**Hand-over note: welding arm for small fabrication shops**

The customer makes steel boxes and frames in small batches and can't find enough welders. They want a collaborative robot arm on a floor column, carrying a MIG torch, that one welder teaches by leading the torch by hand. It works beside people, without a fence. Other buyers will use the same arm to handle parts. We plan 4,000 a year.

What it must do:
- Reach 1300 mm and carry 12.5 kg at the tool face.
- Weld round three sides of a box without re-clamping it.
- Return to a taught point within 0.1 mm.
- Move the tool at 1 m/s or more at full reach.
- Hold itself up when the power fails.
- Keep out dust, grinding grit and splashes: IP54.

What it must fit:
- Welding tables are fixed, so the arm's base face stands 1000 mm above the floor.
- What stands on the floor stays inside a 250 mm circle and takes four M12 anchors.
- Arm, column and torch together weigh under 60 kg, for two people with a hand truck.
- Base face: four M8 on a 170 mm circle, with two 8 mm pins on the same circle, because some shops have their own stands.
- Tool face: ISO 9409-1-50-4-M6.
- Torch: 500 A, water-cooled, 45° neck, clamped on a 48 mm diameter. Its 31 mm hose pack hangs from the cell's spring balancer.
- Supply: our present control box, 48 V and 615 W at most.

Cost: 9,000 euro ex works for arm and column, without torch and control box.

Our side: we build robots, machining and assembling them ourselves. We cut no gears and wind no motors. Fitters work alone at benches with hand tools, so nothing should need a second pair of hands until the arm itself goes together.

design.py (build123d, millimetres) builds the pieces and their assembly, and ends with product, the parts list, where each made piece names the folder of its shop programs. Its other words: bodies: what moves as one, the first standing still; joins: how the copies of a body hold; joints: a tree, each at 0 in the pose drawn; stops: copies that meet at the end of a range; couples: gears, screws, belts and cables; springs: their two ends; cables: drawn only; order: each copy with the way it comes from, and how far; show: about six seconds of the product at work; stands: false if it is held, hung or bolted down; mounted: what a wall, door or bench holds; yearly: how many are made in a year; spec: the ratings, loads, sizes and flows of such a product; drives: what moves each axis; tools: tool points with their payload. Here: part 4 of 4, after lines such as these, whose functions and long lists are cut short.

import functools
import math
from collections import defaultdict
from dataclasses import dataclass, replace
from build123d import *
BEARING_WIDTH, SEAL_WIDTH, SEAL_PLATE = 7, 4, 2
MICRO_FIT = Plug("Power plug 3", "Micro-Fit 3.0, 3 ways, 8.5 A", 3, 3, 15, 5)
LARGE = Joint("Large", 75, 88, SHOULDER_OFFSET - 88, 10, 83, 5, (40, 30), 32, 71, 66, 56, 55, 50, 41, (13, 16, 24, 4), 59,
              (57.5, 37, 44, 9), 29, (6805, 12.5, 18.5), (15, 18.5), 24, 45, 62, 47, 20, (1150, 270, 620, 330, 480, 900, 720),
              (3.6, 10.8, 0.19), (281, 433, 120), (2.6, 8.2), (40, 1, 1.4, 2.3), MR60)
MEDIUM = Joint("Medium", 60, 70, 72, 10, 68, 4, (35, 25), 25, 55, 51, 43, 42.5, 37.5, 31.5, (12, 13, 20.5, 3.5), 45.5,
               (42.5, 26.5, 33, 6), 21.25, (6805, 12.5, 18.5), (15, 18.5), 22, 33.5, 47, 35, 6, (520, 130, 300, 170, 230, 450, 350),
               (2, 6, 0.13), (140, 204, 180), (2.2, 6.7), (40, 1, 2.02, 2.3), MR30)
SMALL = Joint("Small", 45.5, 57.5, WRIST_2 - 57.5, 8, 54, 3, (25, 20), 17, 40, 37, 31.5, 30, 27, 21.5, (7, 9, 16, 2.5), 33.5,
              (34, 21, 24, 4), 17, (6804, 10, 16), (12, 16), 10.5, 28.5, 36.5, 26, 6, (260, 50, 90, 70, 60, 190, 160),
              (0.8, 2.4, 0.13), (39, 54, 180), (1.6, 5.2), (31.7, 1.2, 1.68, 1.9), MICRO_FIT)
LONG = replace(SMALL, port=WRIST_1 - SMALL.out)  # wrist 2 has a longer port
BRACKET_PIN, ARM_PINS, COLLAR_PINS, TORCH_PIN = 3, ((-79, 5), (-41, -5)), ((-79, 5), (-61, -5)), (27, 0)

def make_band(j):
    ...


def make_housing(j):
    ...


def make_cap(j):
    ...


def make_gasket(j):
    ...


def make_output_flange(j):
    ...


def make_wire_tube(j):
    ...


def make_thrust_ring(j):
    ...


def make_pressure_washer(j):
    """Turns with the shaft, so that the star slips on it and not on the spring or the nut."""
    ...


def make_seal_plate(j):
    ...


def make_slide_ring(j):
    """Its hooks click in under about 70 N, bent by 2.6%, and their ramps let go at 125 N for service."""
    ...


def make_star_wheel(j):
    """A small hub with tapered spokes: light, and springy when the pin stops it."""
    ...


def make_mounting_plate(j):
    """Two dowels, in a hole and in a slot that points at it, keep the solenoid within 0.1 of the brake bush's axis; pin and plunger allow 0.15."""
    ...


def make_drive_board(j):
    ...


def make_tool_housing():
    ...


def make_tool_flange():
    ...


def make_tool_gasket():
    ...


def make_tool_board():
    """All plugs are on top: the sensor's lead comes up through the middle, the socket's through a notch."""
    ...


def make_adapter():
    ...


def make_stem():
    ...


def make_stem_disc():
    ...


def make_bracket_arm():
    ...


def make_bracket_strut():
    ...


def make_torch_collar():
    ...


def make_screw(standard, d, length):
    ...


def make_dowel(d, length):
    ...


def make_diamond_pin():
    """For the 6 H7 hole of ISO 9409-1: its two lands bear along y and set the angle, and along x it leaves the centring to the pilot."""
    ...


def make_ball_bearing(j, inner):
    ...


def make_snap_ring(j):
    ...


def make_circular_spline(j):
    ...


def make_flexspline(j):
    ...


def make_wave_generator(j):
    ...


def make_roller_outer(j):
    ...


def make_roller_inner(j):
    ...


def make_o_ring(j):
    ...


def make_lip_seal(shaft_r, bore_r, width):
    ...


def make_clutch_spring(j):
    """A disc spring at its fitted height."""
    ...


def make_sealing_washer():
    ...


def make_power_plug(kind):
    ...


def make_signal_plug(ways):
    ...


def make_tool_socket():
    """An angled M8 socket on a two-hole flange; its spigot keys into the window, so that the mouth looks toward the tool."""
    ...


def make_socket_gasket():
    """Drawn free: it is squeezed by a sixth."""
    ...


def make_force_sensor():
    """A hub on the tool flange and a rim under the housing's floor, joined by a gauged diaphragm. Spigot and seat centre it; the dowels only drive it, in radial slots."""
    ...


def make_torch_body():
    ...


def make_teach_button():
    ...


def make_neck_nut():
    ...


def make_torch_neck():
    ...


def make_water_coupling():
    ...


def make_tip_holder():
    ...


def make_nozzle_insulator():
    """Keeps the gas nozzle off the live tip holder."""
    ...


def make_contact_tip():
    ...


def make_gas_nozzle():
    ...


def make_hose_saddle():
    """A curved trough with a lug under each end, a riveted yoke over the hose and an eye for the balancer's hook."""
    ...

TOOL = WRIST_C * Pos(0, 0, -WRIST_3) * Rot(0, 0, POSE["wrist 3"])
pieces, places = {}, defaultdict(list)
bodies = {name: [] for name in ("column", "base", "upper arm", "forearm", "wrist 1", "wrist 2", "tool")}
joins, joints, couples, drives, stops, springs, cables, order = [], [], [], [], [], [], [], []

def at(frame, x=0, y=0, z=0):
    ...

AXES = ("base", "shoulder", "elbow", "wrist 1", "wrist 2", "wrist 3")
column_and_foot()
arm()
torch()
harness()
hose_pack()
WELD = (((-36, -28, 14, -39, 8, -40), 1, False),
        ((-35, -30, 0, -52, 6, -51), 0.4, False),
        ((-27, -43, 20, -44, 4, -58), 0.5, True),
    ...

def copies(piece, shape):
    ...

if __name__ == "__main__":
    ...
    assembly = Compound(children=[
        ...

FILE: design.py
        *copies("Bearing 6804 inner ring", make_ball_bearing(SMALL, True)),  # Bearing 6804 inner ring
        *copies("Bearing 6804 outer ring", make_ball_bearing(SMALL, False)),  # Bearing 6804 outer ring
        *copies("Small seal plate", make_seal_plate(SMALL)),  # Small seal plate
        *copies("Lip seal 24x32", make_lip_seal(*SMALL.seal, SEAL_WIDTH)),  # Lip seal 24x32
        *copies("Snap ring 32", make_snap_ring(SMALL)),  # Snap ring 32
        *copies("Small flexspline", make_flexspline(SMALL)),  # Small flexspline
        *copies("Small wave generator", make_wave_generator(SMALL)),  # Small wave generator
        *copies("Small circular spline", make_circular_spline(SMALL)),  # Small circular spline
        *copies("Small roller bearing outer ring", make_roller_outer(SMALL)),  # Small roller bearing outer ring
        *copies("Small roller bearing inner ring", make_roller_inner(SMALL)),  # Small roller bearing inner ring
        *copies("Cap screw M3x25", make_screw("ISO4762", 3, 25)),  # Cap screw M3x25
        *copies("Small slide ring", make_slide_ring(SMALL)),  # Small slide ring
        *copies("Small O-ring", make_o_ring(SMALL)),  # Small O-ring
        *copies("Small output flange", make_output_flange(SMALL)),  # Small output flange
        *copies("Small wire tube", make_wire_tube(SMALL)),  # Small wire tube
        *copies("Cap screw M3x20", make_screw("ISO4762", 3, 20)),  # Cap screw M3x20
        *copies("Small star wheel", make_star_wheel(SMALL)),  # Small star wheel
        *copies("Small thrust ring", make_thrust_ring(SMALL)),  # Small thrust ring
        *copies("Small pressure washer", make_pressure_washer(SMALL)),  # Small pressure washer
        *copies("Small clutch spring", make_clutch_spring(SMALL)),  # Small clutch spring
        *copies("Small mounting plate", make_mounting_plate(SMALL)),  # Small mounting plate
        *copies("Small drive board", make_drive_board(SMALL)),  # Small drive board
        *copies("Power plug 3", make_power_plug(MICRO_FIT)),  # Power plug 3
        *copies("Countersunk screw M3x8", make_screw("ISO10642", 3, 8)),  # Countersunk screw M3x8
        *copies("Small seam band", make_band(SMALL)),  # Small seam band
        *copies("Long port housing", make_housing(LONG)),  # Long port housing
        *copies("Tool flange", make_tool_flange()),  # Tool flange
        *copies("Force sensor", make_force_sensor()),  # Force sensor
        *copies("Cap screw M4x12", make_screw("ISO4762", 4, 12)),  # Cap screw M4x12
        *copies("Tool housing", make_tool_housing()),  # Tool housing
        *copies("Tool socket", make_tool_socket()),  # Tool socket
        *copies("Socket gasket", make_socket_gasket()),  # Socket gasket
        *copies("Tool board", make_tool_board()),  # Tool board
        *copies("Tool gasket", make_tool_gasket()),  # Tool gasket
        *copies("Signal plug 10", make_signal_plug(10)),  # Signal plug 10
        *copies("Large cap gasket", make_gasket(LARGE)),  # Large cap gasket
        *copies("Large cap", make_cap(LARGE)),  # Large cap
        *copies("Sealing washer", make_sealing_washer()),  # Sealing washer
        *copies("Medium cap gasket", make_gasket(MEDIUM)),  # Medium cap gasket
        *copies("Medium cap", make_cap(MEDIUM)),  # Medium cap
        *copies("Small cap gasket", make_gasket(SMALL)),  # Small cap gasket
        *copies("Small cap", make_cap(SMALL)),  # Small cap
        *copies("Torch adapter", make_adapter()),  # Torch adapter
        *copies("Torch stem", make_stem()),  # Torch stem

        *copies("Stem disc", make_stem_disc()),  # Stem disc
        *copies("Diamond pin 6x12", make_diamond_pin()),  # Diamond pin 6x12
        *copies("Dowel 4x10", make_dowel(4, 10)),  # Dowel 4x10
        *copies("Dowel 3x10", make_dowel(BRACKET_PIN, 10)),  # Dowel 3x10
        *copies("Cap screw M5x20", make_screw("ISO4762", 5, 20)),  # Cap screw M5x20
        *copies("Countersunk screw M8x25", make_screw("ISO10642", 8, 25)),  # Countersunk screw M8x25
        *copies("Bracket arm", make_bracket_arm()),  # Bracket arm
        *copies("Bracket strut", make_bracket_strut()),  # Bracket strut
        *copies("Torch collar", make_torch_collar()),  # Torch collar
        *copies("Torch body", make_torch_body()),  # Torch body
        *copies("Teach button", make_teach_button()),  # Teach button
        *copies("Torch neck", make_torch_neck()),  # Torch neck
        *copies("Neck nut", make_neck_nut()),  # Neck nut
        *copies("Water coupling", make_water_coupling()),  # Water coupling
        *copies("Tip holder", make_tip_holder()),  # Tip holder
        *copies("Nozzle insulator", make_nozzle_insulator()),  # Nozzle insulator
        *copies("Contact tip", make_contact_tip()),  # Contact tip
        *copies("Gas nozzle", make_gas_nozzle()),  # Gas nozzle
        *copies("Cap screw M6x12", make_screw("ISO4762", 6, 12)),  # Cap screw M6x12
        *copies("Hose saddle", make_hose_saddle()),  # Hose saddle
    ])

product = {
    "name": "Six-axis collaborative welding arm on a column",
    "yearly": 4000,
    "pieces": pieces,
    "bodies": bodies,
    # Screws of reducers and seams are class 12.9; every screw, post and brake pin takes threadlocker.
    # Liquid gasket seals the foot's sole, the seal plate and the faces of the reducer.
    "joins": joins,
    "joints": joints,
    "stops": stops,
    "couples": couples,
    "springs": springs,
    "drives": drives,
    "tools": [{"on": "Tool flange-1", "at": at(TOOL), "payload_kg": 12.5}],
    # Rails
    #   12 V, 1 A: a step-down converter on each drive board. Gate drivers and brake solenoid get it through the two stop switches.
    #   3.3 V, 0.1 A: a regulator on each drive board and a converter on the tool board, for processor, bus, encoders and force sensor.
    #   24 V, 2 A: a step-down converter on the tool board, for the tool socket, by a fast 2.5 A fuse and two contacts a pole.
    # Each joint
    #   Motor: three half bridges on its board, limited to 28, 19 or 5 A by size, on 410, 270 or 68 uF with a suppressor diode;
    #     blue, yellow and green leads to an MR60, MR30 or Micro-Fit plug, which carries 18, 13 or 4 A at rated torque.
    #     Two amplifiers read the phase currents, each by a pair of tracks from its shunt's own pads.
    #   Brake solenoid: a low-side switch on its board, full on for 0.2 s and then pulsed at half duty, the coil's 1.5 W; red and black leads to the 2-way plug.
    #     That holds 3.7 N cold, 2.6 N at 70 C and 2.2 N at 100 C, against the spring's 1.34 N.
    #   Motor and output encoders: both absolute, each on a serial port of its processor; grey leads to the 8-way plug. The motor's own encoder, with the
    #     offset to the magnets that is stored at the run-in, gives the commutation from power-up, however far the load has wound up the reducer.
    #   Commands: RS-485 on two cores of the white lead, to the 4-way plugs, each with an SM712 suppressor array; terminated on the tool board.
    # Tool: force sensor and M8 socket reach the tool board by grey leads.
    # Stop button: on the pendant, with two channels. The drives slow the arm; after 0.5 s the box's safety relay opens the 48 V and the two enable lines,
    #   the white lead's other cores. Each line holds one of two switches in series on every drive board, so either alone cuts the gate drivers and
    #   drops the brake pins, whatever the processors do and however long the motors feed the rail.
    # Torch: welding current, wire, gas, water and the teach buttons' leads run in the hose pack; two blue lines take the water on to the neck.
    "cables": cables,
    "order": order,
    "show": [{"move": dict(zip(AXES, angles)), "seconds": seconds, "steady": welding} for angles, seconds, welding in WELD],
    "stands": False,
    # The floor plate takes four M12 anchors on site; the saddle is not fixed but hangs on the cell's spring balancer
    "mounted": ["Floor plate-1", "Hose saddle-1"],
    "spec": {"grams": 53200, "volts": 48, "watts": 615, "ip": 54, "mates": [["Tool flange-1", "PCD 50"], ["Foot-1", "PCD 170"]]},
}
